**Low flat-deck cart that follows magnetic tape**

**Who and why**
- Small factories and warehouses order it from our catalogue to move crates between stations without a driver.
- The deck must be low, so that crates are easy to load and the cart passes under benches.

**Load and size**
- Payload 150 kg, in crates of 600 x 400 mm. The load's centre may lie 100 mm ahead of or behind the deck's middle.
- At most 850 x 600 mm on the floor and 240 mm high.
- At most 45 kg, ready to run.

**Driving**
- Follows 30 mm magnetic tape both ways, in curves down to 1.2 m radius.
- At least 3.5 km/h when loaded.
- Starts and stops on slopes of 2 %.
- Indoors, on dry, dusty floors with shallow dips of 8 mm.
- At least 3 hours of loaded driving on a charge.

**People**
- When power fails, it stops within 1 m and stays there. One person can then push it away loaded, with no more than 60 N on the level.
- If it touches a person or a crate, it stops before anything rigid presses on them.
- An emergency stop is within reach at either end. Its contacts are forced open to IEC 60947-5-1.

**Charging**
- Our charger gives 25.2 V at 5 A through a three-pin GX16 plug.
- The battery charges in the cart or outside it. One person changes it with no tool but a key.

**Making and cost**
- 200 a year.
- A mid-priced product: cost matters, but not ahead of reliability.
- We are a sheet-metal and machine shop. This volume pays for small moulds, but not for press dies or large moulds. Assembly is by hand.

---

**What the floor and the load ask**

I plan for 190 kg: 150 kg of load and a 40 kg cart. Pulling away at 0.3 m/s² up 2 % takes 57 N for acceleration, 37 N for the slope and about 28 N for rolling, so 122 N in all. I allow for dust: the tyres should still manage this at a friction of 0.4. The load may stand 100 mm off the middle, so grip and castors are judged there.

**Grip on an uneven floor**

Two drive wheels on one axis in the middle steer by their speed difference, which works the same both ways. Castors near the corners carry most of the load.

Drives bolted rigidly to the frame would hang in an 8 mm dip while the castors carry the cart. Drives pressed down by springs alone need 122 / 0.4 = 305 N on the floor. About 100 N of that is their own weight, so the springs must give 200 N. They would take most of the empty body's 275 N off its castors.

So each drive shares a rocker with a front castor. The pivot lies 200 mm ahead of the axle and 90 mm behind the castor's swivel, so the drive wheel takes 90/290 of the pivot's load and grip grows with payload. A 42 N spring on the rocker's tail adds at least 42 x 315 / 290 = 45.6 N. The body rests on the two pivots and two rear castors, 470 mm apart.

The deck's middle lies 25 mm behind the axle. With the load another 100 mm to the rear, I estimate 175 N on each tyre. At a friction of 0.6 the two hold 210 N, or about 185 N in a forward stop, because the drag acts 70 mm below the pivot and relieves them.

**Rocker and wheel**

The arm is 8 mm steel plate. At its 36 mm waist, 300 N x 130 mm / 1,730 mm³ gives 23 MPa. Wheel and castor stand outboard of the arm, so they twist it. A 62 mm boss with two bronze bushes on a 12 mm pin takes that moment. The tail stops on rubber pads at 2 degrees down and 3 up.

The wheel has its own 15 mm axle in two 6002 bearings, so the gear carries torque only. With 300 N on the tyre the outer bearing sees 300 x 44.5 / 23 = 580 N, against a static rating of about 2.8 kN.

**Motor, gear and brake**

The 122 N are 3.8 N m at each 125 mm wheel. A single 4:1 stage would need a slow motor of about 1 N m. Two stages, 16:1, let a 3000 rpm motor of 80 mm diameter do it, with 5 N m rated and 15 N m peak at the wheel. At the top speed of 3.6 km/h it turns at 2440 rpm.

A spring-applied brake of 0.5 N m sits on each motor. Together they give 2 x 0.5 x 16 / 0.0625 = 256 N before losses. One Bowden cable opens both by hand. Its lever stands in the battery bay when thrown, so no battery goes in until the brakes are on again.

The drives lie end to end with 50 mm between the brakes.

**Battery and height**

Two 12 V lead blocks of 18 Ah weigh about 11 kg and would bring the cart to 47 kg, over the limit. Seven lithium iron phosphate cells in series charge to exactly 25.2 V. Four in parallel give 18.4 Ah, and the pack weighs about 3.5 kg.

The pack sets the height: 32 mm to the base, 8 mm of plate, 20 mm of rail, 122 mm of case, a 6 mm keel, 2.5 mm of air, an 18 mm stiffener and 1.5 mm of deck make 210 mm. The keel keeps the pack from going in upside down.

**Touching something**

From 3.6 km/h the cart needs most of a metre to stop. A soft front that deep at each end would more than double its length. So infrared sensors slow it from 1.5 m away and let it creep at 0.2 km/h from 0.4 m.

The bumper is for what remains. A rubber strip on an aluminium carrier slides in by 11 mm on two rods, and cams force the switches open after 1.5 mm. Creeping downhill on dust, the cart then needs 1.5 mm to trip, 0.8 mm in the 15 ms before the brakes bite and 3.2 mm to brake: 5.5 mm. I estimate 6.8 mm for a corner hit. At 0.3 km/h that hit would take 11.3 mm, more than the bumper has.

The bumper switches and both stop buttons lie in one series chain that cuts drive and brakes without software. The rear buttons stand in pockets, because a 23 mm stop head on the wall would stand proud of the pushed-in bumper, which leaves only 19 mm.

**Frame and how it is made**

An 8 mm aluminium base carries everything. It is laser cut, then drilled, chamfered and tapped. Eight turned posts carry four hat stiffeners under the deck, and the side panels pass the rest of the load to the base through ledges, so the deck and skirt can be 1.5 mm steel.

- Shell and brackets: laser cut and bent, with no dies of their own. The shell is welded and powder coated.
- Posts, axles, hubs, housings and rods: turned.
- Bumper carrier, strip and battery case: sawn from extrusions.
- Tyres and bumper caps: the only moulded pieces, and both moulds are small.

Gear motors, castors, bearings, switches, sensors, cells, relay and connectors are bought. The circuit boards are our own design.

**Tape and wiring**

A 124 mm tape sensor hangs 12 mm above the floor at each end, 336 mm from the axle. On a 1.2 m curve the tape's middle wanders 48 mm sideways there, inside the sensor's half length of 62 mm.

Motor and brake leads have slack at the rockers. The shell's leads have loops that let it lift 180 mm before they are unplugged.

**Assembly and service**

The rockers are built on the bench and pinned into brackets on the base. Rear castors, posts, battery bay, boards and harness follow. The finished shell is plugged in, lowered and held by eight screws from below. Through the rear hatch, with the battery out, a hand reaches the three fuses beside the bay and the brake release.

**Check against the brief**

- Payload 150 kg, 100 mm off the middle: met for the castors on a flat floor. A rear castor then carries about 600 N of its 1,226 N. For the frame it isn't shown: between the wheel bays the base is only 42 mm wide, so the side panels, ledges and their screws must stiffen it, and their stress has to be worked out before release.
- Crate 600 x 400 mm: met, on a 650 x 530 mm deck.
- Size: met so far, 760 x 530 x 210 mm over the bumpers, without the scanners asked for below.
- Mass: met so far, 40 kg. The parts still to be added may bring 5 kg at most.
- Tape both ways, 1.2 m curves: met for the tape's middle only. Its edge on the inside of the curve, at 48 + 15 = 63 mm, passes the sensor's end, so the reach of the Hall points must be asked of the maker; the steering is to be tested.
- Speed: met, 3.6 km/h.
- Slope of 2 %: met, 3.8 of 5 N m, and 122 of about 185 N of grip. On dust, at a friction of 0.4, about 128 N are left: a thin margin, to be tested. A gentler start at 0.2 m/s² takes only 103 N.
- Dips of 8 mm: met under a drive wheel, which drops 10 mm below its castor. Under a rear castor, or a front one, which lowers its pivot by 8 x 200 / 290 = 5.5 mm, to be tested: the body stands on four points, so one of them goes light there, and a light pivot costs its drive wheel grip; how much has to be worked out first. The pivot's 250 N also add 250 x 208 / 180 = 289 N to a rear castor's 600 N, as the rocker's wheels stand about 208 mm off the middle. These 889 N are too much for a castor of 80 kg, or 785 N, so all four are for 125 kg.
- Three hours: to be tested. 412 Wh at an estimated 95 W give about 4.3 hours.
- Stop within 1 m without power: met at a friction of 0.6, with 95 J / 148 N = 0.64 m downhill and the load to the rear. To be tested at the 0.4 that I allow for dust: with 28 N of rolling drag, 95 J / 119 N = 0.8 m. That is why the controller holds the cart to 3.6 km/h: from 4 km/h, 117 J / 119 N = 1.0 m would leave nothing in hand. Holding on 2 % takes 37 N: met.
- Push of 60 N: estimated at 40 N, to be tested.
- Stop on contact: met at creep, for what meets a bumper. On dust, still to be tested, the cart brakes downhill in 0.29 J / (128 - 37) N = 3.2 mm, and a corner hit takes 6.8 of the 11 mm. Missed at full speed, when the sensors overlook something, and at the sides, below the bumpers' lower edge at 37 mm and above their top edge at 53 mm, where nothing feels a touch. Safety laser scanners at two opposite corners must watch all four sides and stop the cart before it touches anyone; they are dear, and their place and height have to be worked out, as castors fill the corners and only 35 mm a side are left within the 600 mm.
- Emergency stops: one at each end with forced-open contacts. The buttons' order text must still name IEC 60947-5-1, as that of the bumper switches does. A certified safety function is missed, as the second monitoring channel runs through the controller. A certified two-channel safety relay must take over the chain; its place and wiring have to be worked out.
- Charging in the cart, and changing the battery with a key only: met. Charging outside: open until an adapter lead for the box is drawn, as the charger's plug doesn't fit the battery's own connector. The lead has a GX16 socket, a blocking diode and a 7.5 A fuse like the cart's, and brings the charger's 5 A to the same pole. Its end is the pin half of the bay's connector, in a bent sheet cap that slips over the battery's front; a notch for the keel lets it on one way only.
- Volume and tooling: met, with small moulds and extrusion dies, but no press dies.
- Cost: not costed. Parts and hours, with the scanners, have to be priced before I release the cart.

Two weak spots remain. Roughly 40 kg on the front or rear edge of the empty deck tilts the body by up to 2 degrees, until the rockers' tails rest on their lower pads. The front edge then tips the cart only at 40 x 286 / 32 = 358 kg, as the castors stand only 32 mm behind it, but about 40 x 230 / 102 = 90 kg on the rear edge tip the whole cart. Skids under the rear end must catch it; how low they may hang over 8 mm dips has to be worked out. The rocker's disc clears the floor by 17.5 mm and the tape sensor by 12 mm, so the cart takes no steps. With both rear castors in an 8 mm dip, the rear sensor sinks by 8 x 536 / 470 = 9 mm and only 3 mm are left: how much higher it can hang and still read the tape has to be worked out.

I haven't yet put the scanners, safety relay or skids into the model that follows, and I won't release the cart until all of them are in. The adapter lead isn't drawn there either, and the release waits for it too.

design.py (build123d, millimetres) builds the pieces and their assembly, and ends with product, the parts list, where each made piece names the folder of its shop programs. Its other words: bodies: what moves as one, the first standing still; joins: how the copies of a body hold; joints: a tree, each at 0 in the pose drawn; stops: copies that meet at the end of a range; couples: gears, screws, belts and cables; followers: pushed along until they touch; rolls: how it runs on the floor; springs: their two ends; cables: drawn only; order: each copy with the way it comes from, and how far; show: about six seconds of the product at work; along: threaded on before the wire is fixed; carries: the load of its use; yearly: how many are made in a year; spec: the ratings, loads, sizes and flows of such a product; drives: what moves each axis; tools: tool points with their payload. Part 1 of 4:

FILE: design.py
"""Low-deck AGV for magnetic tape, 150 kg: two braked drives, each on a rocker with a front castor, two rear castors, a sliding bumper at each end."""
import math
from itertools import pairwise

from build123d import *


# ---- Shell. The nose is at -y; the cart's left side is +x.
WIDTH, LENGTH, HEIGHT = 530, 700, 210
SKIRT = 32  # lower edge above the floor
SLOPE_RUN, SLOPE_RISE = 50, 58
SHEET = 1.5
SHELL_BEND = 1  # inner radius of the folds
WALL_X, WALL_Y = WIDTH / 2 - SHEET, LENGTH / 2 - SHEET  # inner faces
CONTROL_PITCH, CONTROL_UP = 70, 34.5  # across, and up the slope from its lower fold
CONTROL_HOLE, CONTROL_NOTCH, CONTROL_NOTCH_END = 22.3, 3.2, 12.95  # IEC 60947-5-1 panel hole
LAMP_Z = 120
LENS_X, LENS_L, LENS_W, LENS_PROUD = 150, 80, 10, 0.5
EYE_X, EYE_L, EYE_W, EYE_PROUD = (65, 227), 15, 7, 1.5  # infrared sensors
WINDOW_W, WINDOW_H, WINDOW_TOP, WINDOW_PROUD = 35, 88, 143, 1
PANE_T, PANE_LAP, PANE_PLAY = 4, 5, 0.2  # acrylic sheet, its glued rim, its play in the wall
REAR_BUTTON_X, REAR_Z, CHARGE_X, CHARGE_HOLE = 170, 170, 100, 16.2  # rear start, stop and GX16 socket
POCKET, POCKET_DEEP, POCKET_RELIEF = (80, 56), 16, 0.5  # the rear buttons stand in pockets, 12 mm and more behind the face of the pushed-in bumper
HATCH_W, HATCH_H, HATCH_Z, HATCH_GAP = 92, 123, 121, 1
HATCH_KEY, HATCH_EAR, HATCH_EAR_Z = (18, 7), (7, 20), 90  # one tongue shuts the notch for the battery's keel, the other stops on the bay's cheek
HINGE_X, HINGE_DZ = -(HATCH_W + HATCH_GAP) / 2, 40
HINGE_L, HINGE_T, KNUCKLE, HINGE_HX, HINGE_HY, RIVET_HOLE = 40, 1.1, 4.6, 11.3, 12, 3.4
LOCK_AT, LOCK_D, LOCK_FLAT = (-26, 49), 16, 13.5  # cam lock, from the hatch's middle
RIB_Y, RIB_L, RIB_W, RIB_H, RIB_FLANGE = (-245, -82, 82, 245), 2 * WALL_X, 36, 18, 16  # hat stiffeners
LEDGE_L, LEDGE_W, LEDGE_H, LEDGE_SCREW_X, LEDGE_SCREW_Y = 370, 20, 22, 252, (-165, -90, 90, 165)
LEDGE_HOLE, WELD_PLAY = 6, 1  # in the base, and round it, for the scatter of the welded shell
STUD_D, STUD_L = 6, 10  # tapped weld studs

# ---- Bumpers
BUMPER_L, BUMPER_H, BUMPER_Z, BUMPER_GAP = 510, 16, 45, 11
CARRIER_D, STRIP_D, CAP_T = 10, 9, 1.5
STRIP_SHOULDER, STRIP_NOSE, STRIP_ROUND = 4, 10, 2.5  # depth of the full height, height of the front face, blend
CARRIER_WALL, CARRIER_LIP, CARRIER_MOUTH = 2, 1.5, 9  # T-slot
CARRIER_HOLE, CARRIER_SLOT = 6, 10  # one rod is screwed in a hole and the other in a slot, which takes up the scatter of the welded brackets
SHANK_D, SHANK_L, SHANK_THREAD, CUSHION_D, CUSHION_T = 5.5, 4, 6, 10, 2.5  # shoulder screw DIN 923 and its rubber washer, squeezed by a fifth
STRIP_WALL, STRIP_FOOT, STRIP_PLAY = 2, 2.6, 0.2
CAP_PLUG, CAP_TONGUE, CAP_PLAY, CAP_BARB, CAP_BARB_AT = 10, 20, 0.05, (5, 3, 0.7), 14  # the cap plugs the strip, and its tongue snaps into a hole in the carrier's back
ROD_X, ROD_D, ROD_OPENING = 120, 12, 17  # each rod comes out of a square opening
ROD_TAIL_D, ROD_STEP, ROD_END, ROD_PLAY = 8, 7, 49, 0.08  # depths count from the wall's inner face
ECLIP_GROOVE, ECLIP_T = 9, 1.1  # DIN 6799
BUMPER_TRAVEL = BUMPER_GAP  # the carrier ends its stroke flat on the wall, and the base's edge stands behind that
GUIDE_T, GUIDE_DEEP, GUIDE_TOP, GUIDE_LOW, GUIDE_HALF, GUIDE_REACH, GUIDE_SHELF = 2, 44, 18.5, 12.5, 16, 40, 38  # bumper bracket
GUIDE_HOLE, TAIL_HOLE, GUIDE_FLANGE_T, BUSH_BARB = 14, 10, 1, 0.4  # seats of the plastic bushes
STRIKER_D, STRIKER_T, STRIKER_L, STRIKER_END, STRIKER_ROOM, CAM_ANGLE = 24, 2, 22.5, 17, 14, 35
CAM_L = (STRIKER_D - STRIKER_END) / 2 / math.tan(math.radians(CAM_ANGLE))
RETURN_OD, RETURN_WIRE, RETURN_COILS, RETURN_FREE = 13, 1, 11, 46  # return spring, 7 N at rest and 13 N at the end of the stroke
RETURN_L = GUIDE_DEEP - GUIDE_T - GUIDE_FLANGE_T - ROD_STEP - STRIKER_T
SWITCH_L, SWITCH_H, SWITCH_T, SWITCH_HX, SWITCH_HY = 27.8, 15.9, 10.3, 22.2, 10.3  # V3 microswitch
SWITCH_HINGE, SWITCH_TILT, SWITCH_SWING = (-11.5, 8.2), 8, 7.3  # the lever at rest, and its way from there
SWITCH_LEVER, ROLLER_UP, ROLLER_D, ROLLER_W = 20, 3.6, 4.8, 4.4
ROLLER_AT = Vector(SWITCH_HINGE) + Vector(SWITCH_LEVER, ROLLER_UP).rotate(Axis.Z, SWITCH_TILT)
SWITCH_V = 21  # behind the wall; it stands so far inboard of the rod that its roller rests on the foot of the cam
SWITCH_U = ROLLER_AT.Y + STRIKER_END / 2 + (ROD_STEP + STRIKER_L - SWITCH_V - ROLLER_AT.X) * math.tan(math.radians(CAM_ANGLE)) + ROLLER_D / 2 / math.cos(math.radians(CAM_ANGLE))
SWITCH_SET, SWITCH_SPACER, NUT_PLATE = 1, 10, (34, 8, 5)  # each switch slides 1 mm either way, and is set to open after 1.5 mm of the stroke

# ---- Base, castors and posts
BASE_T, BASE_X, BASE_Y = 8, WALL_X - WELD_PLAY, WALL_Y - WELD_PLAY
FLOOR = SKIRT + BASE_T  # the base plate's top
SIDE_BAYS = [(21, 45, 20), (45, 150, 48), (150, BASE_X, 70)]  # for brake, motor and wheel: from x, to x, half length
END_BAYS = [(0, 26, 29), (74, BASE_X, 48)]  # for the sensor hanger, and for bumper switch, rod and castor: from x, to x, depth
FRONT_CASTOR_X, FRONT_CASTOR_Y, REAR_CASTOR_X, REAR_CASTOR_Y, CASTOR_ROOM = 205, -290, 180, 270, 59  # as far into the corners as they can swing
CASTOR_D, CASTOR_W, CASTOR_H, CASTOR_TRAIL, CASTOR_PLATE, CASTOR_HOLES = 60, 24, 80, 22, 70, 56
CASTOR_T, CASTOR_HUB, CASTOR_AXLE, CASTOR_RACE, CASTOR_RACE_H = 2.5, 26, 8, 44, 9
RISER_T, RISER_L, RISER_IN, RISER_HALF, RISER_HOLES, RISER_TONGUE = 3, 80, 56, 82, (146, 50), 76  # under the last stiffener; a tongue reaches back over the castor
POST_D, POST_THREAD, POST_PAD, LONG_POST_X = 20, 16, 2, (105, 225, 225)  # under the first three stiffeners
POST_TOP = HEIGHT - SHEET - RIB_H - POST_PAD
LONG_POST_L, SHORT_POST_L = POST_TOP - FLOOR, POST_TOP - CASTOR_H - RISER_T

# ---- Drive. Places along the axle count outward from the arm's inner face.
TRACK, WHEEL_D, WHEEL_W, TREAD = 430, 125, 40, 6
AXLE_Z, ARM_X = WHEEL_D / 2, 160
WHEEL_AT = TRACK / 2 - ARM_X
ARM_T, ARM_DISC, ARM_LOW, ARM_WAIST, ARM_TOP, ARM_TIP = 8, 90, 48, 84, 120, 98  # rocker arm; heights above the floor
ARM_NECK_Y, ARM_KNEE_Y, ARM_WAIST_Y, TAIL_ROOT = -248, -228, -130, (50, 78)  # where it drops behind the castor, where it is slim, and where its tail leaves the disc
# The body stands on the pivots and the rear castors, 470 mm apart. The drive wheel takes a quarter to a third of the pivot's load, and the front castor the rest
PIVOT_X, PIVOT_Y, PIVOT_Z = ARM_X + ARM_T / 2, -200, 70
DROOP, BUMP = 2, 3  # the drive wheel follows the floor 10 mm below the front castor and 15 mm above it
SEAT_PLATE, SEAT_TAB, SEAT_TAB_PLAY, SEAT_LAND = (72, 72, 6), 30, 0.2, 7  # the front castor's plate, on a tab of the arm, and its land for the inner weld
BOSS_D, BOSS_SHOULDER, BOSS_L, BUSH_OD, BUSH_FLANGE_T, PIVOT_END_PLAY = 26, 32, 62, 18, 3, 0.3
FORK_T, FORK_L, FORK_R, FORK_HOLES, DOWEL_D, DOWEL_L = 5, 50, 16, (48, 34), 4, 16  # pivot bracket and its two spring pins
FORK_HALF = BOSS_L / 2 + BUSH_FLANGE_T + PIVOT_END_PLAY + FORK_T
PIN_D, PIN_PLAY, PIN_END, CLIP_GROOVE, CLIP_T = 12, 0.04, 3.5, 11.5, 1  # groove to DIN 471
STOP_Y, PAD_D, PAD_T = 115, 22, 5  # the arm's tail swings between two rubber pads
TAIL_TOP, TAIL_SEAT, SPIGOT_ROOT, SPIGOT_TIP = 72, 32, 20, 16  # the spring's seat on the tail, and the spigot in it that meets the upper pad
PRELOAD_OD, PRELOAD_WIRE, PRELOAD_COILS, PRELOAD_FREE, PRELOAD_L = 27, 2, 7, 75, 47  # 42 N on the tail add 45 N to the tyre's load, wherever the payload lies
STRAP_T, STRAP_L, STRAP_IN, STRAP_HALF, STRAP_HOLES = 3, 30, 23, 48, 80  # seats the spring and carries the upper pad
STRAP_H = TAIL_TOP + PRELOAD_L - FLOOR
GUARD_T, GUARD_IN, GUARD_L, GUARD_HOLE = 1.5, 65, 66, 46  # wheel guard
GEAR_D, GEAR_L, MOTOR_L, GEAR_PCD, PILOT_D, PILOT_RECESS = 80, 52, 58, 66, 50, 3.2  # bought gear motor
PILOT_L, PILOT_PLAY = 2.5, 0.04  # the bearing housing's spigot stays 0.7 off the recess's floor, more than the arm's plate scatters
SUN, PLANET, RING = 18, 18, 54  # teeth of module 1 in both stages, so also pitch diameters
RATIO = (1 + RING / SUN) ** 2
BRAKE_D, BRAKE_L, BRAKE_PCD, BRAKE_SHAFT, BRAKE_LEAD_AT = 46, 25, 40, 6, 11  # on the motor's tail
STIRRUP_AT, STIRRUP_L, STIRRUP_T, STIRRUP_SWING, STIRRUP_PIN = 20, 80, 4, 6, 4  # the brake's hand release
GLAND_AT, GLAND_DY, GLAND_TOP = -99, 10, 60
BEARING_BORE, BEARING_OD, BEARING_W, BEARING_AT = 15, 32, 9, (6, 29)  # 6002-2RS C3
FLANGE_T, NOSE_D, NOSE_END = 7, 42, 48  # bearing housing
RING_GROOVE, RING_T, RING_PLAY = 33.7, 1.2, 0.2  # DIN 472; the play keeps the bearings free of preload
SEAL_OD, SEAL_W, SHOULDER_D, LIP_D = 26, 7, 28, 22
JOURNAL_D, COLLAR_D, SEAT_D, SEAT_PLAY = 15.01, 19, 12, 0.02  # journals k6
UNDERCUT_D, UNDERCUT_W = 14.5, 1.5  # on both sides of the collar
AXLE_IN, JOURNAL_IN, HUB_AT, HUB_L, AXLE_M, AXLE_THREAD = -23, 2, 49, 22, 4, 10  # end thread to DIN 332
AXLE_OUT = HUB_AT + HUB_L - 0.5
BEARING_SEAT, END_WASHER_D, END_WASHER_T = 31.98, 20, 3  # seat 32 N7, warmed to 80 C for fitting
KEY_B, KEY_L, KEY_DEPTH, KEY_HUB, KEY_AT = 4, 16, 2.5, 1.8, (-13, 59.5)  # DIN 6885
RIM_D, RIM_BORE, LIGHT_HOLE, LIGHT_PCD = WHEEL_D - 2 * TREAD, 101, 24, 62
RIM_GROOVE_AT, RIM_GROOVE_W, RIM_GROOVE_DEEP = 10, 4, 1.5  # two grooves and a knurl between them key the tyre

# ---- Battery and its bay
PACK_W, PACK_H, PACK_L, PACK_WALL, PACK_END = 81, 122, 234, 2, 2
KEEL = (3, 6)  # on top of the case; upside down, the battery won't pass the hatch's opening
PACK_Y, RAIL_H = 65, 20  # front end of the case
PACK_Z = FLOOR + RAIL_H + PACK_H / 2
PORT_IN, PORT_BOSS, PORT_THREAD = 3.5, 6.5, 8  # screw ports in the corners
CELL_D, CELL_L, CELL_PITCH, CELL_ROWS = 26.2, 70, 26.8, (7, 4)  # 26700 cells, seven in series, four in parallel
HANDLE_PITCH, HANDLE_D, HANDLE_REACH = 96, 8, 44
FOAM, CELL_END = (30, 40, 5), 3.2  # a foam pad presses on the handle and one on the cells, each squeezed by 30%
DOCK_Z, DOCK_FLANGE, DOCK_BODY, DOCK_SCREWS, POLE_PITCH = 100, (56, 16, 5), (32, 12, 14), 45, 11.5  # blind-mate connector
DATA_UP = 4  # its two data pins stand between the poles
BULKHEAD_T, BULKHEAD_W, BULKHEAD_FOOT, BULKHEAD_TOP, BULKHEAD_SCREWS = 4, 64, 30, 114, (36, 20)
BULKHEAD_Y = PACK_Y - PACK_END - 2 * DOCK_FLANGE[2] - BULKHEAD_T
BAY_Y, BAY_L, BAY_PLAY, BAY_SCREW_PITCH = 202, 224, 1.5, 100
CHEEK_X = PACK_W / 2 + BAY_PLAY
CHEEK_T, CHEEK_FOOT, CHEEK_LIP, CHEEK_SCREW, LIP_PLAY = 2, 24, 16, 15, 2
FLARE_ANGLE, FLARE_L, FLARE_Z, FLARE_H = 15, 25, 72, 70  # the cheeks' tongues open wider than the hatch
RAIL_X, RAIL_W, RAIL_BORE, RAIL_BORE_DEEP = 32.5, 15, 9, 6
RAMP_L, RAMP_DROP = 25, 3  # the rails begin below the hatch's sill
FUSE_X, FUSE_Y, FUSE_Z, FUSE_SCREWS = 78, 262, {"Main": 133, "Charge": 111, "Logic": 155}, 52  # beside the bay
FUSE_WINDOW = (50, 70)  # in the cheeks: with the battery out, a hand reaches the fuses and the brake release through the hatch
PANEL_T, PANEL_L, PANEL_TOP, PANEL_FOOT, PANEL_SCREWS = 2, 70, 168, 19, (12, 44)  # fuse bracket; a second one, across the bay, carries the brake release
RELEASE_SCREWS = FUSE_Z["Logic"] - FUSE_Z["Charge"]
RELEASE_HINGE, RELEASE_DRUM, RELEASE_W, RELEASE_PIN, RELEASE_L, RELEASE_NOSE, RELEASE_SWING = (9, 0, 16), 20, 10, 5, 40, 22, 90  # it draws 17 mm of wire
WIRE_D, SHEATH_D = 1.5, 5  # Bowden cable

# ---- Tape sensors
TAPE_L, TAPE_LOW = 124, 12
TAPE_W, TAPE_H, TAPE_Y, TAPE_SCREWS, TAPE_LEAD_X = 20, 18, -336, 28, 14
HANGER_T, HANGER_BEND, HANGER_W, HANGER_FOOT, HANGER_SCREWS, HANGER_SLOT = 3, 4, 44, 28, (24, 18), 8

# ---- Boards. Sockets: reference: (kind, x, y) on the board
BOARD_T, BOARD_HOLE, WALL_BOARD_HOLE, PILLAR_L = 1.6, 3.2, 3.7, 8  # the larger holes go on welded studs
CONTROLLER_AT, CONTROLLER_SIZE = (0, -240), (170, 100)
CONTROLLER_HOLES = [(-80, -45), (80, -45), (-80, 45), (80, 45), (0, -24), (0, 24)]
LOOM_X, SOCKET_ROWS = 55, (-43, 29, 41)
# The supply (J1) and the battery's data lead (J13) have a spare way each, so that they fit no other socket of this board
CONTROLLER_SOCKETS = {ref: (kind, x, SOCKET_ROWS[row]) for ref, (kind, x, row) in {
    "J1": ("XH3", 5.5, 2), "J2": ("XH2", -5.5, 2), "J3": ("XH8", 23, 2), "J4": ("XH8", -23, 2), "J5": ("XH4", 14, 0), "J6": ("XH4", -12, 1),
    "J7": ("XH14", LOOM_X, 0), "J8": ("XH14", -LOOM_X, 0), "J9": ("XH14", -LOOM_X, 2), "J10": ("XH14", LOOM_X, 2),
    "J11": ("XH6", -10, 0), "J12": ("XH2", -28, 0), "J13": ("XH5", 73, 1)}.items()}
RADIO_AT = (0, 2)  # Bluetooth module on the controller
DRIVER_X, DRIVER_Y, DRIVER_SIZE = 70, -119, (80, 110)
DRIVER_HOLES = [(x, y) for x in (-35, 35) for y in (-50, 50)]
DRIVER_SOCKETS = {"J1": ("Power2", -22, -47), "J2": ("Power3", 0, 46), "J3": ("XH6", 21, 47), "J4": ("XH8", 18, -47), "J5": ("XH2", -22, 47)}
BRIDGE_Y, BRIDGE_L, BRIDGE_W, BRIDGE_H, BRIDGE_SCREWS = 27, 60, 16, 7, 44  # heat bridge under the half bridges
GAP_PAD = 1.25  # squeezed by a fifth
LAMP_X, LAMP_SIZE, LAMP_HOLES = sum(EYE_X) / 2, (188, 36), [(-58, 0), (58, 0)]
LAMP_SOCKETS = {"J1": ("XH14", 0, -11), "J2": ("XH3", 0, 11), "J3": ("XH4", -30, 11)}
DISPLAY_Z, DISPLAY_SIZE, DISPLAY_HOLES = 93, (68, 70), [(-29, 0), (29, 0)]
DISPLAY_SOCKETS = {"J1": ("XH6", -10, 20), "J2": ("XH2", 20, 28)}
# Connector: ways, pitch, length beyond the pins, depth, height of the socket, top of the plug. JST XH and MSTB 5.08
CONNECTORS = {**{f"XH{n}": (n, 2.5, 4.9, 5.8, 7, 9.8) for n in (2, 3, 4, 5, 6, 8, 14)}, **{f"Power{n}": (n, 5.08, 7, 8.6, 12, 22) for n in (2, 3)}}
RELAY_Y, RELAY_SCREWS, BLOCK_Y, BLOCK_SCREWS = -86, 38, -148, 50  # on the centre line
COUPLING_AT, COUPLING_SCREWS = (85, 190), 38  # where the charging lead unplugs
DIODE_AT, DIODE_SCREWS = (85, 125), 42  # keeps the battery's voltage off the charging socket's pins
SOUNDER_AT, SOUNDER_SCREWS, EAR_T = (-132, -115), 40, 3
BLOCK_ROWS, BLOCK_H = (12, 4, -4, -12), 18  # wire entries
SADDLE_H = 7  # cable saddles

CLEAR = {3: 3.4, 4: 4.5, 5: 5.5, 6: 6.6}  # clearance holes
PITCH = {3: 0.5, 4: 0.7, 5: 0.8, 6: 1}
CLINCH_HOLE = {4: 5.4, 5: 6.4, 6: 8.7}
LEAD_IN, EDGE_BREAK, GROOVE_PLAY = 0.5, 0.3, 0.1  # the free cut edges of shell, base and rocker arms are broken by EDGE_BREAK too
SIDES = (1, -1)  # left, right
UP, DOWN = (Align.CENTER, Align.CENTER, Align.MIN), (Align.CENTER, Align.CENTER, Align.MAX)

SLOPE_ANGLE = math.degrees(math.atan2(SLOPE_RISE, SLOPE_RUN))
SLOPE = Location((0, -LENGTH / 2, HEIGHT - SLOPE_RISE), (SLOPE_ANGLE, 0, 0))  # x across, y up the slope, z outward
NOSE = Location((0, -LENGTH / 2, 0), (90, 0, 0))  # x across, y up, z outward
ENDS = (Location(), Rot(0, 0, 180))  # front, rear
TAIL = ENDS[1] * NOSE
POCKETS = [TAIL * Pos(s * REAR_BUTTON_X, REAR_Z, -POCKET_DEEP) for s in SIDES]
START_AT = [SLOPE * Pos(-CONTROL_PITCH, CONTROL_UP), POCKETS[0]]
STOP_AT = [SLOPE * Pos(CONTROL_PITCH, CONTROL_UP), POCKETS[1]]
SELECTOR_AT = SLOPE * Pos(0, CONTROL_UP)
CHARGE_AT = TAIL * Pos(-CHARGE_X, REAR_Z, -SHEET)
HINGE_AT = [TAIL * Pos(-HINGE_X, HATCH_Z + s * HINGE_DZ) * Rot(0, 0, 180) for s in SIDES]
SHELL_LINE = [(LENGTH / 2, SKIRT), (LENGTH / 2, HEIGHT), (SLOPE_RUN - LENGTH / 2, HEIGHT), (-LENGTH / 2, HEIGHT - SLOPE_RISE), (-LENGTH / 2, SKIRT)]


def grid(dx, dy, x=0, y=0):
    """Corners of a rectangle about (x, y); a pair if one size is 0."""
    return [(x + a, y + b) for a in sorted({-dx / 2, dx / 2}) for b in sorted({-dy / 2, dy / 2})]


FRONT_CASTORS, REAR_CASTORS = [(s * FRONT_CASTOR_X, FRONT_CASTOR_Y) for s in SIDES], [(s * REAR_CASTOR_X, REAR_CASTOR_Y) for s in SIDES]
CASTORS = FRONT_CASTORS + REAR_CASTORS
RISERS = [(x, RIB_Y[-1]) for x, _ in REAR_CASTORS]
LONG_POSTS = [(s * x, y) for x, y in zip(LONG_POST_X, RIB_Y) for s in SIDES]
DRIVERS = [(s * DRIVER_X, DRIVER_Y) for s in SIDES]
RISER_SCREWS = [p for c in RISERS for p in grid(*RISER_HOLES, *c)]
FORK_SCREWS = [p for s in SIDES for p in grid(*FORK_HOLES, s * PIVOT_X, PIVOT_Y)]
DOWELS = [p for s in SIDES for p in grid(FORK_HOLES[0], 0, s * PIVOT_X, PIVOT_Y)]
TAIL_STOPS = [(s * PIVOT_X, STOP_Y) for s in SIDES]
STRAP_SCREWS = [p for stop in TAIL_STOPS for p in grid(STRAP_HOLES, 0, *stop)]
PANEL_FIXINGS = [p for s in SIDES for p in grid(0, PANEL_SCREWS[1], s * (FUSE_X + PANEL_SCREWS[0]), FUSE_Y)]
CHEEK_SCREWS = [(s * (CHEEK_X + CHEEK_SCREW), BAY_Y + k * BAY_SCREW_PITCH) for s in SIDES for k in (-1, 0, 1)]
RAIL_SCREWS = [(s * RAIL_X, BAY_Y + k * BAY_SCREW_PITCH) for s in SIDES for k in (-1, 0, 1)]
BULKHEAD_FIXINGS = grid(BULKHEAD_SCREWS[0], 0, 0, BULKHEAD_Y + BULKHEAD_SCREWS[1])
HANGER_Y = TAPE_Y + TAPE_W / 2
HANGER_FIXINGS = [p for s in SIDES for p in grid(HANGER_SCREWS[0], 0, 0, s * (HANGER_Y + HANGER_SCREWS[1]))]
PILLARS = [(cx + x, cy + y) for (cx, cy), holes in [(CONTROLLER_AT, CONTROLLER_HOLES), *((d, DRIVER_HOLES) for d in DRIVERS)] for x, y in holes]
EAR_SCREWS = [*grid(0, RELAY_SCREWS, 0, RELAY_Y), *grid(0, BLOCK_SCREWS, 0, BLOCK_Y), *grid(0, SOUNDER_SCREWS, *SOUNDER_AT),
              *grid(0, COUPLING_SCREWS, *COUPLING_AT), *grid(0, DIODE_SCREWS, *DIODE_AT)]
LEDGE_SCREWS = [(s * LEDGE_SCREW_X, y) for s in SIDES for y in LEDGE_SCREW_Y]
BRIDGE_FIXINGS = [p for x, y in DRIVERS for p in grid(BRIDGE_SCREWS, 0, x, y + BRIDGE_Y)]
BASE_TAPPED = {5: RISER_SCREWS + FORK_SCREWS + CHEEK_SCREWS + RAIL_SCREWS + BULKHEAD_FIXINGS + HANGER_FIXINGS + STRAP_SCREWS + PANEL_FIXINGS, 4: EAR_SCREWS, 3: PILLARS}
BASE_CLEAR = {CLEAR[6]: LONG_POSTS, LEDGE_HOLE: LEDGE_SCREWS, CLEAR[4]: BRIDGE_FIXINGS, DOWEL_D: DOWELS}
PORTS = grid(PACK_W - 2 * PORT_IN, PACK_H - 2 * PORT_IN)
CAP_HOLES = grid(BUMPER_L - 2 * (CAP_T + CAP_BARB_AT), 0)
SWITCH_HOLES = [(s * SWITCH_HX / 2, -s * SWITCH_HY / 2) for s in SIDES]
NUT_PLATE_HOLES = grid(math.hypot(SWITCH_HX, SWITCH_HY), 0)


# ---------------------------------------------------------------- Sketches and cutters that several pieces share

def beside(points, t):
    """The polyline that lies t to the left of points."""
    ways = [(Vector(b) - Vector(a)).normalized() for a, b in pairwise(points)]
    lefts = [Vector(-w.Y, w.X) for w in ways]
    mitres = [lefts[0], *((a + b) / (1 + a.dot(b)) for a, b in pairwise(lefts)), lefts[-1]]
    return [(x + m.X * t, y + m.Y * t) for (x, y), m in zip(points, mitres)]


def outline(points):
    """A polygon that faces +z, whichever way its points run."""
    turning = sum(a[0] * b[1] - b[0] * a[1] for a, b in pairwise([*points, points[0]]))
    with BuildSketch() as flat:
        Polygon(*(points if turning > 0 else points[::-1]), align=None)
    return flat.sketch


def folded(points, t, r):
    """Section of bent sheet: one face follows points, the other lies t to their left; r is the inner radius."""
    other = beside(points, t)
    with BuildSketch() as section:
        add(outline([*points, *other[::-1]]))
        for k in range(1, len(points) - 1):
            left = (Vector(points[k]) - Vector(points[k - 1])).cross(Vector(points[k + 1]) - Vector(points[k])).Z > 0
            for corner, radius in ((points[k], r + t * left), (other[k], r + t * (not left))):
                fillet(section.vertices().sort_by_distance((*corner, 0))[0], radius)
    return section.sketch


def tapped_hole(d, depth):
    """A blind thread from z = 0 downward, with its countersink, the drill's run-on and its point."""
    core, floor = (d - PITCH[d]) / 2, depth + 3 * PITCH[d]
    with BuildPart() as hole:
        with BuildSketch(Plane.XZ):
            add(outline([(0, 0), (d / 2 + EDGE_BREAK, 0), (d / 2, -EDGE_BREAK), (d / 2, -depth), (core, -depth), (core, -floor), (0, -floor - core * math.tan(math.radians(31)))]))
        revolve(axis=Axis.Z)
    return hole.part


def rims(part, z, diameter):
    """The round edges of that diameter at height z."""
    return [e for e in part.edges().filter_by(GeomType.CIRCLE) if abs(e.arc_center.Z - z) < 1e-3 and abs(e.radius - diameter / 2) < 1e-3]


def window_shape(grow):
    """The display window about the middle of its top edge: square above, round below."""
    with BuildSketch() as flat:
        with Locations((0, WINDOW_W / 2 - WINDOW_H)):
            Circle(WINDOW_W / 2 + grow)
            Rectangle(WINDOW_W + 2 * grow, WINDOW_H - WINDOW_W / 2 + grow, align=(Align.CENTER, Align.MIN))
    return flat.sketch


def hatch_shape(grow):
    """The battery hatch about its middle, seen from behind the cart."""
    with BuildSketch() as flat:
        RectangleRounded(HATCH_W + 2 * grow, HATCH_H + 2 * grow, 3 + grow)
        with Locations((0, HATCH_H / 2)):
            RectangleRounded(HATCH_KEY[0] + 2 * grow, 2 * (HATCH_KEY[1] + grow), 2 + grow)
        with Locations((-HATCH_W / 2, HATCH_EAR_Z - HATCH_Z)):
            RectangleRounded(2 * (HATCH_EAR[0] + grow), HATCH_EAR[1] + 2 * grow, 2 + grow)
    return flat.sketch


def control_hole():
    with BuildSketch() as flat:
        Circle(CONTROL_HOLE / 2)
        Rectangle(CONTROL_NOTCH, CONTROL_NOTCH_END, align=(Align.CENTER, Align.MIN))
    return flat.sketch


def air_chamber(play):
    """The hollow of the rubber strip, in section"""
    with BuildSketch() as flat:
        with Locations((-CARRIER_D - STRIP_D / 2, 0)):
            SlotOverall(BUMPER_H - 2.5 * STRIP_WALL - 2 * play, STRIP_D - 2 * STRIP_WALL - 2 * play, rotation=90)
    return flat.sketch


def bumper_nose():
    """What shows of the rubber strip, in section: x is depth, outward is -x."""
    back, front = -CARRIER_D, -CARRIER_D - STRIP_D
    half = [(back, BUMPER_H / 2), (back - STRIP_SHOULDER, BUMPER_H / 2), (front, STRIP_NOSE / 2)]
    with BuildSketch() as flat:
        add(outline([*half, *((x, -y) for x, y in half[::-1])]))
        fillet([v for v in flat.vertices() if v.X < back - 1], STRIP_ROUND)
    return flat.sketch


# ---------------------------------------------------------------- Shell

def make_deck_shell():
    with BuildPart() as shell:
        with BuildSketch(Plane.YZ):
            add(folded(SHELL_LINE, SHEET, SHELL_BEND))
        extrude(amount=WIDTH / 2, both=True)
        with BuildSketch(NOSE, TAIL):  # both ends alike
            with Locations(*grid(2 * LENS_X, 0, 0, LAMP_Z)):
                SlotOverall(LENS_L + 2 * PANE_PLAY, LENS_W + 2 * PANE_PLAY)
            with Locations(*[(s * x, LAMP_Z) for s in SIDES for x in EYE_X]):
                SlotOverall(EYE_L + 3 * PANE_PLAY, EYE_W + 3 * PANE_PLAY)
            with Locations(*grid(2 * ROD_X, 0, 0, BUMPER_Z)):
                RectangleRounded(ROD_OPENING, ROD_OPENING, 1)
        extrude(amount=-SHEET, mode=Mode.SUBTRACT)
        with BuildSketch(NOSE * Pos(0, WINDOW_TOP)):
            add(window_shape(PANE_PLAY))
        extrude(amount=-SHEET, mode=Mode.SUBTRACT)
        with BuildSketch(START_AT[0], STOP_AT[0], SELECTOR_AT):
            add(control_hole())
        extrude(amount=-SHEET, mode=Mode.SUBTRACT)
        with BuildSketch(TAIL):  # button pockets, battery hatch, charging socket and rivets
            with Locations(*grid(2 * REAR_BUTTON_X, 0, 0, REAR_Z)):
                RectangleRounded(*POCKET, 4)
            with Locations((0, HATCH_Z)):
                add(hatch_shape(HATCH_GAP))
            with Locations((-CHARGE_X, REAR_Z)):
                Circle(CHARGE_HOLE / 2)
            with Locations(*[p for s in SIDES for p in grid(0, 2 * HINGE_HY, HINGE_HX - HINGE_X, HATCH_Z + s * HINGE_DZ)]):
                Circle(RIVET_HOLE / 2)
        extrude(amount=-SHEET, mode=Mode.SUBTRACT)
    return shell.part


def make_side_panel():
    with BuildPart() as panel:
        with BuildSketch(Plane.YZ) as flat:
            add(outline(beside(SHELL_LINE, SHEET)))
            fillet([v for v in flat.vertices() if v.Y > SKIRT + 1], SHELL_BEND)
        extrude(amount=SHEET / 2, both=True)
    return panel.part


def make_deck_stiffener():
    half = [(RIB_W / 2 + RIB_FLANGE, -SHEET), (RIB_W / 2, -SHEET), (RIB_W / 2, -RIB_H)]
    with BuildPart() as rib:
        with BuildSketch(Plane.YZ):
            add(folded([*((-y, z) for y, z in half), *half[::-1]], SHEET, SHEET))
        extrude(amount=RIB_L / 2, both=True)
    return rib.part


def make_ledge():
    with BuildPart() as ledge:
        with BuildSketch(Plane.XZ):
            add(folded([(-LEDGE_W, 0), (0, 0), (0, LEDGE_H)], SHEET, SHEET))
        extrude(amount=LEDGE_L / 2, both=True)
        with Locations(*[(LEDGE_SCREW_X - WALL_X, y) for y in LEDGE_SCREW_Y]):
            Cylinder(CLINCH_HOLE[5] / 2, SHEET, align=UP, mode=Mode.SUBTRACT)
    return ledge.part


def make_button_pocket():
    """A tray whose four walls are welded behind the rear wall; the button stands on its floor, z = 0."""
    with BuildPart() as pocket:
        for plane, across, along in ((Plane.XZ, *POCKET), (Plane.YZ, *POCKET[::-1])):
            with BuildSketch(plane):
                add(folded([(across / 2, POCKET_DEEP - SHEET), (across / 2, 0), (-across / 2, 0), (-across / 2, POCKET_DEEP - SHEET)], SHEET, SHEET))
            extrude(amount=along / 2 - SHEET - POCKET_RELIEF, both=True)
        with BuildSketch():
            add(control_hole())
        extrude(amount=-SHEET, mode=Mode.SUBTRACT)
    return pocket.part


def make_hatch():
    with BuildPart() as hatch:
        with BuildSketch():
            add(hatch_shape(0))
            with Locations(*[p for s in SIDES for p in grid(0, 2 * HINGE_HY, -HINGE_X - HINGE_HX, s * HINGE_DZ)]):
                Circle(RIVET_HOLE / 2, mode=Mode.SUBTRACT)
        extrude(amount=-SHEET)
        with BuildSketch(Location(LOCK_AT)):  # double D for the cam lock
            Circle(LOCK_D / 2 + 0.1)
            Rectangle(2 * LOCK_D, LOCK_FLAT + 0.2, mode=Mode.INTERSECT)
        extrude(amount=-SHEET, mode=Mode.SUBTRACT)
    return hatch.part


def make_light_lens():
    with BuildPart() as lens:
        with BuildSketch():
            SlotOverall(LENS_L, LENS_W)
        extrude(amount=SHEET + LENS_PROUD)
        with BuildSketch():
            SlotOverall(LENS_L + 2 * PANE_LAP, LENS_W + 2 * PANE_LAP)
        extrude(amount=SHEET + LENS_PROUD - PANE_T)
    return lens.part


def make_display_window():
    with BuildPart() as window:
        with BuildSketch():
            add(window_shape(0))
        extrude(amount=SHEET + WINDOW_PROUD)
        with BuildSketch():
            add(window_shape(PANE_LAP))
        extrude(amount=SHEET + WINDOW_PROUD - PANE_T)
    return window.part


# ---------------------------------------------------------------- Bumpers

def make_bumper_carrier():
    slot = BUMPER_H / 2 - CARRIER_WALL
    with BuildPart() as carrier:
        with BuildSketch(Plane.YZ) as section:
            Rectangle(CARRIER_D, BUMPER_H, align=(Align.MAX, Align.CENTER))
            fillet(section.vertices().group_by(Axis.X)[-1], 0.5)
            with Locations((-CARRIER_WALL, 0)):
                Rectangle(CARRIER_D - CARRIER_WALL - CARRIER_LIP, 2 * slot, align=(Align.MAX, Align.CENTER), mode=Mode.SUBTRACT)
                Rectangle(CARRIER_D, CARRIER_MOUTH, align=(Align.MAX, Align.CENTER), mode=Mode.SUBTRACT)
        extrude(amount=BUMPER_L / 2 - CAP_T, both=True)
        with BuildSketch(Plane.XZ):
            with Locations((-ROD_X, 0), *CAP_HOLES):
                Circle(CARRIER_HOLE / 2)
            with Locations((ROD_X, 0)):
                SlotOverall(CARRIER_SLOT, CARRIER_HOLE)
        extrude(amount=CARRIER_WALL, mode=Mode.SUBTRACT)
    return carrier.part


def make_bumper_strip():
    with BuildPart() as strip:
        with BuildSketch(Plane.YZ):
            add(bumper_nose())
            with Locations((-CARRIER_D, 0)):  # T foot
                Rectangle(CARRIER_LIP + STRIP_PLAY, CARRIER_MOUTH - 2 * STRIP_PLAY, align=(Align.MIN, Align.CENTER))
            with Locations((CARRIER_LIP + STRIP_PLAY - CARRIER_D, 0)):
                Rectangle(STRIP_FOOT, BUMPER_H - 2 * CARRIER_WALL - 2 * STRIP_PLAY, align=(Align.MIN, Align.CENTER))
            add(air_chamber(0), mode=Mode.SUBTRACT)
        extrude(amount=BUMPER_L / 2 - CAP_T, both=True)
    return strip.part


def make_bumper_cap():
    """Soft like the strip, whose end is x = 0. Its tongue lies between the strip's foot and the carrier's back."""
    back, foot, (long, wide, high) = -CARRIER_WALL - CAP_PLAY, CARRIER_LIP + STRIP_PLAY + STRIP_FOOT - CARRIER_D + CAP_PLAY, CAP_BARB
    with BuildPart() as cap:
        with BuildSketch(Pos(-CAP_BARB_AT, 0)):  # barb with its lead-in
            add(outline([(-long / 2, back), (long / 2, back), (long / 2, high - CARRIER_WALL), (0, high - CARRIER_WALL)]))
        extrude(amount=wide / 2, both=True)
        with Locations((0, back, 0)):  # tongue
            Box(CAP_TONGUE, back - foot, BUMPER_H - 2 * CARRIER_WALL - 2 * STRIP_PLAY, align=(Align.MAX, Align.MAX, Align.CENTER))
        with BuildSketch(Plane.YZ):  # plug
            add(air_chamber(CAP_PLAY))
        extrude(amount=-CAP_PLUG)
        chamfer([e for x in (-CAP_TONGUE, -CAP_PLUG) for e in cap.edges().filter_by_position(Axis.X, x - 0.01, x + 0.01)], LEAD_IN)
        with BuildSketch(Plane.YZ) as flat:
            add(bumper_nose())
            Rectangle(CARRIER_D, BUMPER_H, align=(Align.MAX, Align.CENTER))
            fillet(flat.vertices().group_by(Axis.X)[-1], 0.5)
        extrude(amount=CAP_T)
    return cap.part


ROD_OUT, ROD_GROOVE_AT, ROD_THREAD = SHANK_L - CARRIER_WALL - SHEET - BUMPER_GAP, GUIDE_T + GUIDE_FLANGE_T, 8


def make_bumper_rod():
    """Along z, inward; z = 0 is the wall's inner face."""
    big, small = ROD_D - ROD_PLAY, ROD_TAIL_D - ROD_PLAY
    with BuildPart() as rod:
        with Locations((0, 0, ROD_OUT)):
            Cylinder(big / 2, ROD_STEP - ROD_OUT, align=UP)
            Cylinder(small / 2, ROD_END - ROD_OUT, align=UP)
        chamfer(rims(rod, ROD_OUT, big) + rims(rod, ROD_STEP, big) + rims(rod, ROD_END, small), LEAD_IN)
        with BuildSketch(Plane.XY.offset(ROD_GROOVE_AT)):
            Circle(big)
            Circle(ECLIP_GROOVE / 2, mode=Mode.SUBTRACT)
        extrude(amount=ECLIP_T + GROOVE_PLAY, mode=Mode.SUBTRACT)
        with Locations(Location((0, 0, ROD_OUT), (180, 0, 0))):
            add(tapped_hole(4, ROD_THREAD), mode=Mode.SUBTRACT)
    return rod.part


STRIKER_BORE = ROD_TAIL_D + 0.1


def make_switch_striker():
    """A cup for the return spring, and a cam: its cone lifts the switch's roller and forces the stop chain open, and its side holds it open for the rest of the stroke."""
    with BuildPart() as striker:
        Cylinder(STRIKER_D / 2, STRIKER_L - CAM_L, align=UP)
        with Locations((0, 0, STRIKER_L)):
            Cone(STRIKER_D / 2, STRIKER_END / 2, CAM_L, align=DOWN)
            Cylinder(STRIKER_ROOM / 2, STRIKER_L - STRIKER_T, align=DOWN, mode=Mode.SUBTRACT)
        Cylinder(STRIKER_BORE / 2, STRIKER_T, align=UP, mode=Mode.SUBTRACT)
        chamfer(rims(striker, 0, STRIKER_BORE) + rims(striker, 0, STRIKER_D) + rims(striker, STRIKER_L, STRIKER_ROOM), EDGE_BREAK)
    return striker.part


def make_left_bumper_bracket():
    """Origin on the rod's axis at the wall, +y inward; the switch hangs under the web, toward -x."""
    with BuildPart() as bracket:
        with BuildSketch(Plane.YZ.offset(-GUIDE_REACH)):
            add(folded([(GUIDE_DEEP, -GUIDE_LOW), (GUIDE_DEEP, GUIDE_TOP), (0, GUIDE_TOP), (0, -GUIDE_LOW)], GUIDE_T, GUIDE_T))
        extrude(amount=GUIDE_HALF + GUIDE_REACH)
        with Locations((-GUIDE_HALF, GUIDE_SHELF, 0)):
            Box(GUIDE_REACH, GUIDE_DEEP, 3 * GUIDE_TOP, align=(Align.MAX, Align.MIN, Align.CENTER), mode=Mode.SUBTRACT)
        for y, seat in ((GUIDE_T / 2, GUIDE_HOLE), (GUIDE_DEEP - GUIDE_T / 2, TAIL_HOLE)):
            with Locations(Location((0, y, 0), (90, 0, 0))):
                Cylinder(seat / 2, GUIDE_T, mode=Mode.SUBTRACT)
        with BuildSketch(Plane.XY.offset(GUIDE_TOP)):  # slots set the switch
            with Locations(*[(y - SWITCH_U, SWITCH_V + x) for x, y in SWITCH_HOLES]):
                SlotCenterToCenter(2 * SWITCH_SET, CLEAR[3])
        extrude(amount=-GUIDE_T, mode=Mode.SUBTRACT)
    return bracket.part


def make_right_bumper_bracket():
    with BuildPart() as bracket:
        add(make_left_bumper_bracket())
        mirror(about=Plane.YZ, mode=Mode.REPLACE)
    return bracket.part


def make_switch_nut_plate():
    with BuildPart() as plate:
        Box(*NUT_PLATE, align=UP)
        with Locations(*NUT_PLATE_HOLES):
            Cylinder(3 / 2, NUT_PLATE[2], align=UP, mode=Mode.SUBTRACT)
    return plate.part


def coil(outer, wire, length):
    with BuildPart() as spring:
        Cylinder(outer / 2, length, align=UP)
        Cylinder(outer / 2 - wire, length, align=UP, mode=Mode.SUBTRACT)
    return spring.part


def make_return_spring():
    return coil(RETURN_OD, RETURN_WIRE, RETURN_L)


# ---------------------------------------------------------------- Chassis

def make_base_plate():
    """Its top is z = 0."""
    with BuildPart() as base:
        with BuildSketch() as flat:
            Rectangle(2 * BASE_X, 2 * BASE_Y)
            for inner, outer, half in SIDE_BAYS:
                with Locations(*grid(inner + outer, 0)):
                    Rectangle(outer - inner, 2 * half, mode=Mode.SUBTRACT)
            for inner, outer, deep in END_BAYS:
                with Locations(*grid(inner + outer, 2 * BASE_Y)):
                    Rectangle(outer - inner, 2 * deep, mode=Mode.SUBTRACT)
            with Locations(*grid(2 * BASE_X, 0, 0, -BASE_Y)):  # room for the castors to swing
                Rectangle(2 * (BASE_X - FRONT_CASTOR_X + CASTOR_ROOM), 2 * (BASE_Y + FRONT_CASTOR_Y + CASTOR_ROOM), mode=Mode.SUBTRACT)
                Rectangle(2 * (BASE_X - FRONT_CASTOR_X) - LEDGE_W, 2 * BASE_Y - LEDGE_L, mode=Mode.SUBTRACT)  # beside the pivots the plate ends with the ledges
            with Locations(*[Location(at, 90) for at in REAR_CASTORS]):
                Circle(CASTOR_ROOM, mode=Mode.SUBTRACT)
            fillet(flat.vertices(), 3)
        extrude(amount=-BASE_T)
        with BuildSketch():
            for d, places in [*BASE_TAPPED.items(), *BASE_CLEAR.items()]:
                with Locations(*places):
                    Circle(d / 2)
        extrude(amount=-BASE_T, mode=Mode.SUBTRACT)
    return base.part


def make_castor_riser():
    top, castor = CASTOR_H - FLOOR, (0, REAR_CASTOR_Y - RIB_Y[-1])
    half = [(RISER_HALF, 0), (RISER_IN, 0), (RISER_IN, top)]
    with BuildPart() as riser:
        with BuildSketch(Plane.XZ):
            add(folded([*((-x, z) for x, z in half), *half[::-1]], RISER_T, RISER_T))
        extrude(amount=RISER_L / 2, both=True)
        with BuildSketch(Plane.XY.offset(top)):
            with Locations(castor):
                RectangleRounded(RISER_TONGUE, RISER_TONGUE, 6)
        extrude(amount=RISER_T)
        with Locations(*grid(*RISER_HOLES)):
            Cylinder(CLEAR[5] / 2, RISER_T, align=UP, mode=Mode.SUBTRACT)
        with Locations((0, 0, top)):
            Cylinder(6 / 2, RISER_T, align=UP, mode=Mode.SUBTRACT)  # for the post's stud, whose head is pressed in flush
            with Locations(*grid(CASTOR_HOLES, CASTOR_HOLES, *castor)):
                Cylinder(CLINCH_HOLE[6] / 2, RISER_T, align=UP, mode=Mode.SUBTRACT)
    return riser.part


def deck_post(length):
    with BuildPart() as post:
        Cylinder(POST_D / 2, length, align=UP)
        chamfer(post.edges().filter_by(GeomType.CIRCLE), LEAD_IN)
        with Locations(Rot(180, 0, 0)):
            add(tapped_hole(6, POST_THREAD), mode=Mode.SUBTRACT)
    return post.part


def make_long_post():
    return deck_post(LONG_POST_L)


def make_short_post():
    return deck_post(SHORT_POST_L)


def make_sensor_hanger():
    """Origin on the base's top, in the face that carries the tape sensor."""
    with BuildPart() as hanger:
        with BuildSketch(Plane.YZ):
            add(folded([(HANGER_FOOT, HANGER_T), (0, HANGER_T), (0, TAPE_LOW + 1 - FLOOR)], HANGER_T, HANGER_BEND))
        extrude(amount=HANGER_W / 2, both=True)
        with Locations(*grid(HANGER_SCREWS[0], 0, 0, HANGER_SCREWS[1])):
            Cylinder(CLEAR[5] / 2, HANGER_T, align=UP, mode=Mode.SUBTRACT)
        with BuildSketch(Plane.XZ):  # slots set the sensor's height
            with Locations(*grid(TAPE_SCREWS, 0, 0, TAPE_LOW + TAPE_H / 2 - FLOOR)):
                SlotOverall(HANGER_SLOT, CLEAR[4], rotation=90)
        extrude(amount=-HANGER_T, mode=Mode.SUBTRACT)
    return hanger.part


# ---------------------------------------------------------------- Rockers

def swung(y, z, angle):
    """The point of the arm that comes to (y, z) when the rocker has turned by angle."""
    pivot = Vector(PIVOT_Y, PIVOT_Z)
    return tuple(pivot + (Vector(y, z) - pivot).rotate(Axis.Z, -angle))[:2]

def make_rocker_arm():
    """Origin on the floor under the axle, in the plate's middle plane. The tail's lower edge and the spigot's tip come to lie flat on their pads."""
    seat, front = CASTOR_H + SEAT_PLATE[2], FRONT_CASTOR_Y - SEAT_PLATE[1] / 2
    lower = [swung(y, FLOOR + PAD_T, -DROOP) for y, _ in grid(TAIL_SEAT, 0, STOP_Y)]
    tip = [swung(y, FLOOR + STRAP_H - PAD_T, BUMP) for y, _ in grid(SPIGOT_TIP, 0, STOP_Y)]
    with BuildPart() as arm:
        with BuildSketch(Plane.YZ) as flat:
            add(outline([(front, seat), (ARM_NECK_Y, seat), (ARM_KNEE_Y, ARM_LOW), (0, ARM_LOW), (0, ARM_WAIST), (ARM_WAIST_Y, ARM_WAIST), (ARM_NECK_Y, ARM_TOP), (front, ARM_TIP)]))
            add(outline([(0, TAIL_ROOT[0]), *lower, *grid(TAIL_SEAT, 0, STOP_Y, TAIL_TOP)[::-1], (0, TAIL_ROOT[1])]))
            add(outline([*grid(SPIGOT_ROOT, 0, STOP_Y, TAIL_TOP), *tip[::-1]]))
            with Locations((0, AXLE_Z)):
                Circle(ARM_DISC / 2)
            necks = [v for v in flat.vertices() if abs(math.hypot(v.X, v.Y - AXLE_Z) - ARM_DISC / 2) < 1e-3 and abs(v.Y - AXLE_Z) > 1]
            fillet(necks + [v for v in flat.vertices() if front + 1 < v.X <= ARM_WAIST_Y], ARM_T)
            with Locations((FRONT_CASTOR_Y, seat)):
                Rectangle(SEAT_TAB, 2 * (SEAT_PLATE[2] - 1))
            with Locations((0, AXLE_Z)):
                Circle(PILOT_D / 2 + 0.15, mode=Mode.SUBTRACT)
                with PolarLocations(GEAR_PCD / 2, 4, start_angle=45):
                    Circle(CLEAR[5] / 2, mode=Mode.SUBTRACT)
            with Locations((PIVOT_Y, PIVOT_Z)):
                Circle(BOSS_D / 2 + 0.1, mode=Mode.SUBTRACT)
        extrude(amount=ARM_T / 2, both=True)
    return arm.part


def make_castor_seat():
    """Welded under the arm's nose; +x is outward."""
    arm = PIVOT_X - FRONT_CASTOR_X
    with BuildPart() as seat:
        with BuildSketch():
            with Locations((SEAT_PLATE[0] / 2, 0)):
                RectangleRounded(SEAT_PLATE[0] / 2 - arm + ARM_T / 2 + SEAT_LAND, SEAT_PLATE[1], 6, align=(Align.MAX, Align.CENTER))
            with Locations((arm, 0)):
                Rectangle(ARM_T + 2 * SEAT_TAB_PLAY, SEAT_TAB + 2 * SEAT_TAB_PLAY, mode=Mode.SUBTRACT)
            with GridLocations(CASTOR_HOLES, CASTOR_HOLES, 2, 2):
                Circle(6 / 2, mode=Mode.SUBTRACT)
        extrude(amount=SEAT_PLATE[2])
    return seat.part


def make_pivot_boss():
    """Its shoulder sets it square and centred in the arm."""
    with BuildPart() as boss:
        Cylinder(BOSS_D / 2, BOSS_L)
        with Locations((0, 0, -ARM_T / 2)):
            Cylinder(BOSS_SHOULDER / 2, (BOSS_L - ARM_T) / 2, align=DOWN)
        Cylinder(BUSH_OD / 2, BOSS_L, mode=Mode.SUBTRACT)  # H7 for the bushes
        chamfer([e for e in boss.edges().filter_by(GeomType.CIRCLE) if abs(e.arc_center.Z) > ARM_T], LEAD_IN)
    return boss.part


def make_pivot_bracket():
    pin = PIVOT_Z - FLOOR
    with BuildPart() as fork:
        with BuildSketch(Plane.XZ):
            add(folded([(-FORK_HALF, pin + FORK_R), (-FORK_HALF, 0), (FORK_HALF, 0), (FORK_HALF, pin + FORK_R)], FORK_T, FORK_T))
        extrude(amount=FORK_L / 2, both=True)
        chamfer(fork.edges().filter_by(Axis.X).group_by(Axis.Z)[-1], FORK_R)
        with Locations(Location((0, 0, pin), (0, 90, 0))):
            Cylinder(PIN_D / 2, 2 * FORK_HALF, mode=Mode.SUBTRACT)  # reamed in line
        with Locations(*grid(*FORK_HOLES)):
            Cylinder(CLEAR[5] / 2, FORK_T, align=UP, mode=Mode.SUBTRACT)
        with Locations(*grid(FORK_HOLES[0], 0)):  # drilled in the same jig as the pin's holes, so that the wheel runs straight
            Cylinder(DOWEL_D / 2, FORK_T, align=UP, mode=Mode.SUBTRACT)
    return fork.part


PIN_GROOVE_AT = FORK_HALF + PIVOT_END_PLAY


def make_pivot_pin():
    with BuildPart() as pin:
        Cylinder((PIN_D - PIN_PLAY) / 2, 2 * (FORK_HALF + PIN_END))
        chamfer(pin.edges().filter_by(GeomType.CIRCLE), LEAD_IN)
        with BuildSketch(Plane.XY.offset(PIN_GROOVE_AT), Plane.XY.offset(-PIN_GROOVE_AT - CLIP_T - GROOVE_PLAY)):
            Circle(PIN_D)
            Circle(CLIP_GROOVE / 2, mode=Mode.SUBTRACT)
        extrude(amount=CLIP_T + GROOVE_PLAY, mode=Mode.SUBTRACT)
    return pin.part


def make_stop_strap():
    half = [(STRAP_HALF, 0), (STRAP_IN, 0), (STRAP_IN, STRAP_H)]
    with BuildPart() as strap:
        with BuildSketch(Plane.XZ):
            add(folded([*((-x, z) for x, z in half), *half[::-1]], STRAP_T, STRAP_T))
        extrude(amount=STRAP_L / 2, both=True)
        with Locations(*grid(STRAP_HOLES, 0)):
            Cylinder(CLEAR[5] / 2, STRAP_T, align=UP, mode=Mode.SUBTRACT)
    return strap.part


def make_bump_pad():
    with BuildPart() as pad:
        Cylinder(PAD_D / 2, PAD_T, align=UP)
    return pad.part


def make_rocker_spring():
    return coil(PRELOAD_OD, PRELOAD_WIRE, PRELOAD_L)


# ---------------------------------------------------------------- Wheel and axle: z runs outward along the axle, +x is up

BORE_END = BEARING_AT[1] + BEARING_W
SEAL_AT = NOSE_END - SEAL_W - 0.5
RING_AT = BEARING_AT[0] - RING_PLAY - RING_T
UNDERCUTS_AT = (BEARING_AT[0] + BEARING_W - UNDERCUT_W, BEARING_AT[1])


def make_bearing_housing():
    pilot = PILOT_D - PILOT_PLAY
    with BuildPart() as housing:
        for d, z0, z1 in ((pilot, -PILOT_L, ARM_T), (GEAR_D, ARM_T, ARM_T + FLANGE_T), (NOSE_D, ARM_T, NOSE_END)):
            with Locations((0, 0, z0)):
                Cylinder(d / 2, z1 - z0, align=UP)
        for d, z0, z1 in ((LIP_D, 0, NOSE_END), (BEARING_SEAT, -PILOT_L, BORE_END),
                          (SHOULDER_D, BORE_END, BORE_END + 1), (SEAL_OD, SEAL_AT, NOSE_END),
                          (RING_GROOVE, RING_AT - GROOVE_PLAY, RING_AT + RING_T)):
            with Locations((0, 0, z0)):
                Cylinder(d / 2, z1 - z0, align=UP, mode=Mode.SUBTRACT)
        chamfer(rims(housing, -PILOT_L, pilot) + rims(housing, -PILOT_L, BEARING_SEAT) + rims(housing, NOSE_END, NOSE_D)
                + rims(housing, NOSE_END, SEAL_OD) + rims(housing, ARM_T + FLANGE_T, GEAR_D), LEAD_IN)
        with Locations((0, 0, ARM_T)):
            with PolarLocations(GEAR_PCD / 2, 4, start_angle=45):
                Cylinder(CLEAR[5] / 2, FLANGE_T, align=UP, mode=Mode.SUBTRACT)
    return housing.part


def make_wheel_axle():
    seat = SEAT_D - SEAT_PLAY
    with BuildPart() as axle:
        for d, z0, z1 in ((seat, AXLE_IN, AXLE_OUT), (JOURNAL_D, JOURNAL_IN, HUB_AT), (COLLAR_D, BEARING_AT[0] + BEARING_W, BEARING_AT[1])):
            with Locations((0, 0, z0)):
                Cylinder(d / 2, z1 - z0, align=UP)
        chamfer(rims(axle, AXLE_IN, seat) + rims(axle, AXLE_OUT, seat), LEAD_IN)
        chamfer(rims(axle, JOURNAL_IN, JOURNAL_D) + rims(axle, HUB_AT, JOURNAL_D), EDGE_BREAK)
        with BuildSketch(*[Plane.XY.offset(z) for z in UNDERCUTS_AT]):
            Circle(COLLAR_D / 2)
            Circle(UNDERCUT_D / 2, mode=Mode.SUBTRACT)
        extrude(amount=UNDERCUT_W, mode=Mode.SUBTRACT)
        with Locations((0, 0, AXLE_OUT)):
            add(tapped_hole(AXLE_M, AXLE_THREAD), mode=Mode.SUBTRACT)
        with BuildSketch(Plane.YZ.offset(SEAT_D / 2 - KEY_DEPTH)):  # keyways, DIN 6885
            with Locations(*[(0, z) for z in KEY_AT]):
                SlotOverall(KEY_L, KEY_B, rotation=90)
        extrude(amount=KEY_B, mode=Mode.SUBTRACT)
    return axle.part


WHEEL_IN, WHEEL_OUT = WHEEL_AT - WHEEL_W / 2, WHEEL_AT + WHEEL_W / 2


def rim_grooves():
    with BuildPart() as rings:
        with BuildSketch(Plane.XZ):
            with Locations(*grid(0, 2 * RIM_GROOVE_AT, (RIM_D - RIM_GROOVE_DEEP) / 2, WHEEL_AT)):
                Rectangle(RIM_GROOVE_DEEP, RIM_GROOVE_W)
        revolve(axis=Axis.Z)
    return rings.part


def make_wheel_hub():
    with BuildPart() as hub:
        with Locations((0, 0, WHEEL_AT)):
            Cylinder(RIM_D / 2, WHEEL_W)
            Cylinder(SEAT_D / 2, WHEEL_W, mode=Mode.SUBTRACT)  # 12 H7
        with Locations((0, 0, HUB_AT)):
            Cylinder(RIM_BORE / 2, WHEEL_W, align=DOWN, mode=Mode.SUBTRACT)
        with Locations((0, 0, HUB_AT + HUB_L)):
            Cylinder(RIM_BORE / 2, WHEEL_W, align=UP, mode=Mode.SUBTRACT)
        chamfer(rims(hub, WHEEL_IN, RIM_BORE) + rims(hub, WHEEL_OUT, RIM_BORE), LEAD_IN)
        chamfer(rims(hub, HUB_AT, SEAT_D), EDGE_BREAK)
        add(rim_grooves(), mode=Mode.SUBTRACT)
        with Locations((0, 0, WHEEL_AT)):
            Box(SEAT_D / 2 + KEY_HUB, KEY_B, WHEEL_W, align=(Align.MIN, Align.CENTER, Align.CENTER), mode=Mode.SUBTRACT)  # keyway, DIN 6885
            with PolarLocations(LIGHT_PCD / 2, 6, start_angle=30):
                Cylinder(LIGHT_HOLE / 2, WHEEL_W, mode=Mode.SUBTRACT)
    return hub.part


def make_tyre():
    """The tread is crowned by a degree each way, which is also its draft."""
    edge = WHEEL_D / 2 - WHEEL_W / 2 * math.tan(math.radians(1))
    with BuildPart() as tyre:
        with BuildSketch(Plane.XZ) as section:
            add(outline([(RIM_D / 2, WHEEL_IN), (edge, WHEEL_IN), (WHEEL_D / 2, WHEEL_AT), (edge, WHEEL_OUT), (RIM_D / 2, WHEEL_OUT)]))
            fillet(section.vertices().group_by(Axis.X)[1], 3)
        revolve(axis=Axis.Z)
        add(rim_grooves())
    return tyre.part


def make_wheel_guard():
    """A hood that keeps what the tyre throws off the boards. Its wall lies on z = 0, under the motor's screws; the corners stay open."""
    out, flat, low = GUARD_IN + GUARD_T, GUARD_IN - 2 * GUARD_T, SKIRT - AXLE_Z
    with BuildPart() as guard:
        with BuildSketch(Plane.YZ.offset(low)):
            add(folded([(-out, GUARD_L), (-out, 0), (out, 0), (out, GUARD_L)], GUARD_T, GUARD_T))
        extrude(amount=flat - low)
        with BuildSketch(Plane.XZ):
            add(folded([(0, 0), (out, 0), (out, GUARD_L)], GUARD_T, GUARD_T))
        extrude(amount=flat, both=True)
        with BuildSketch():
            Circle(GUARD_HOLE / 2)
            with PolarLocations(GEAR_PCD / 2, 4, start_angle=45):
                Circle(CLEAR[5] / 2)
        extrude(amount=GUARD_T, mode=Mode.SUBTRACT)
    return guard.part
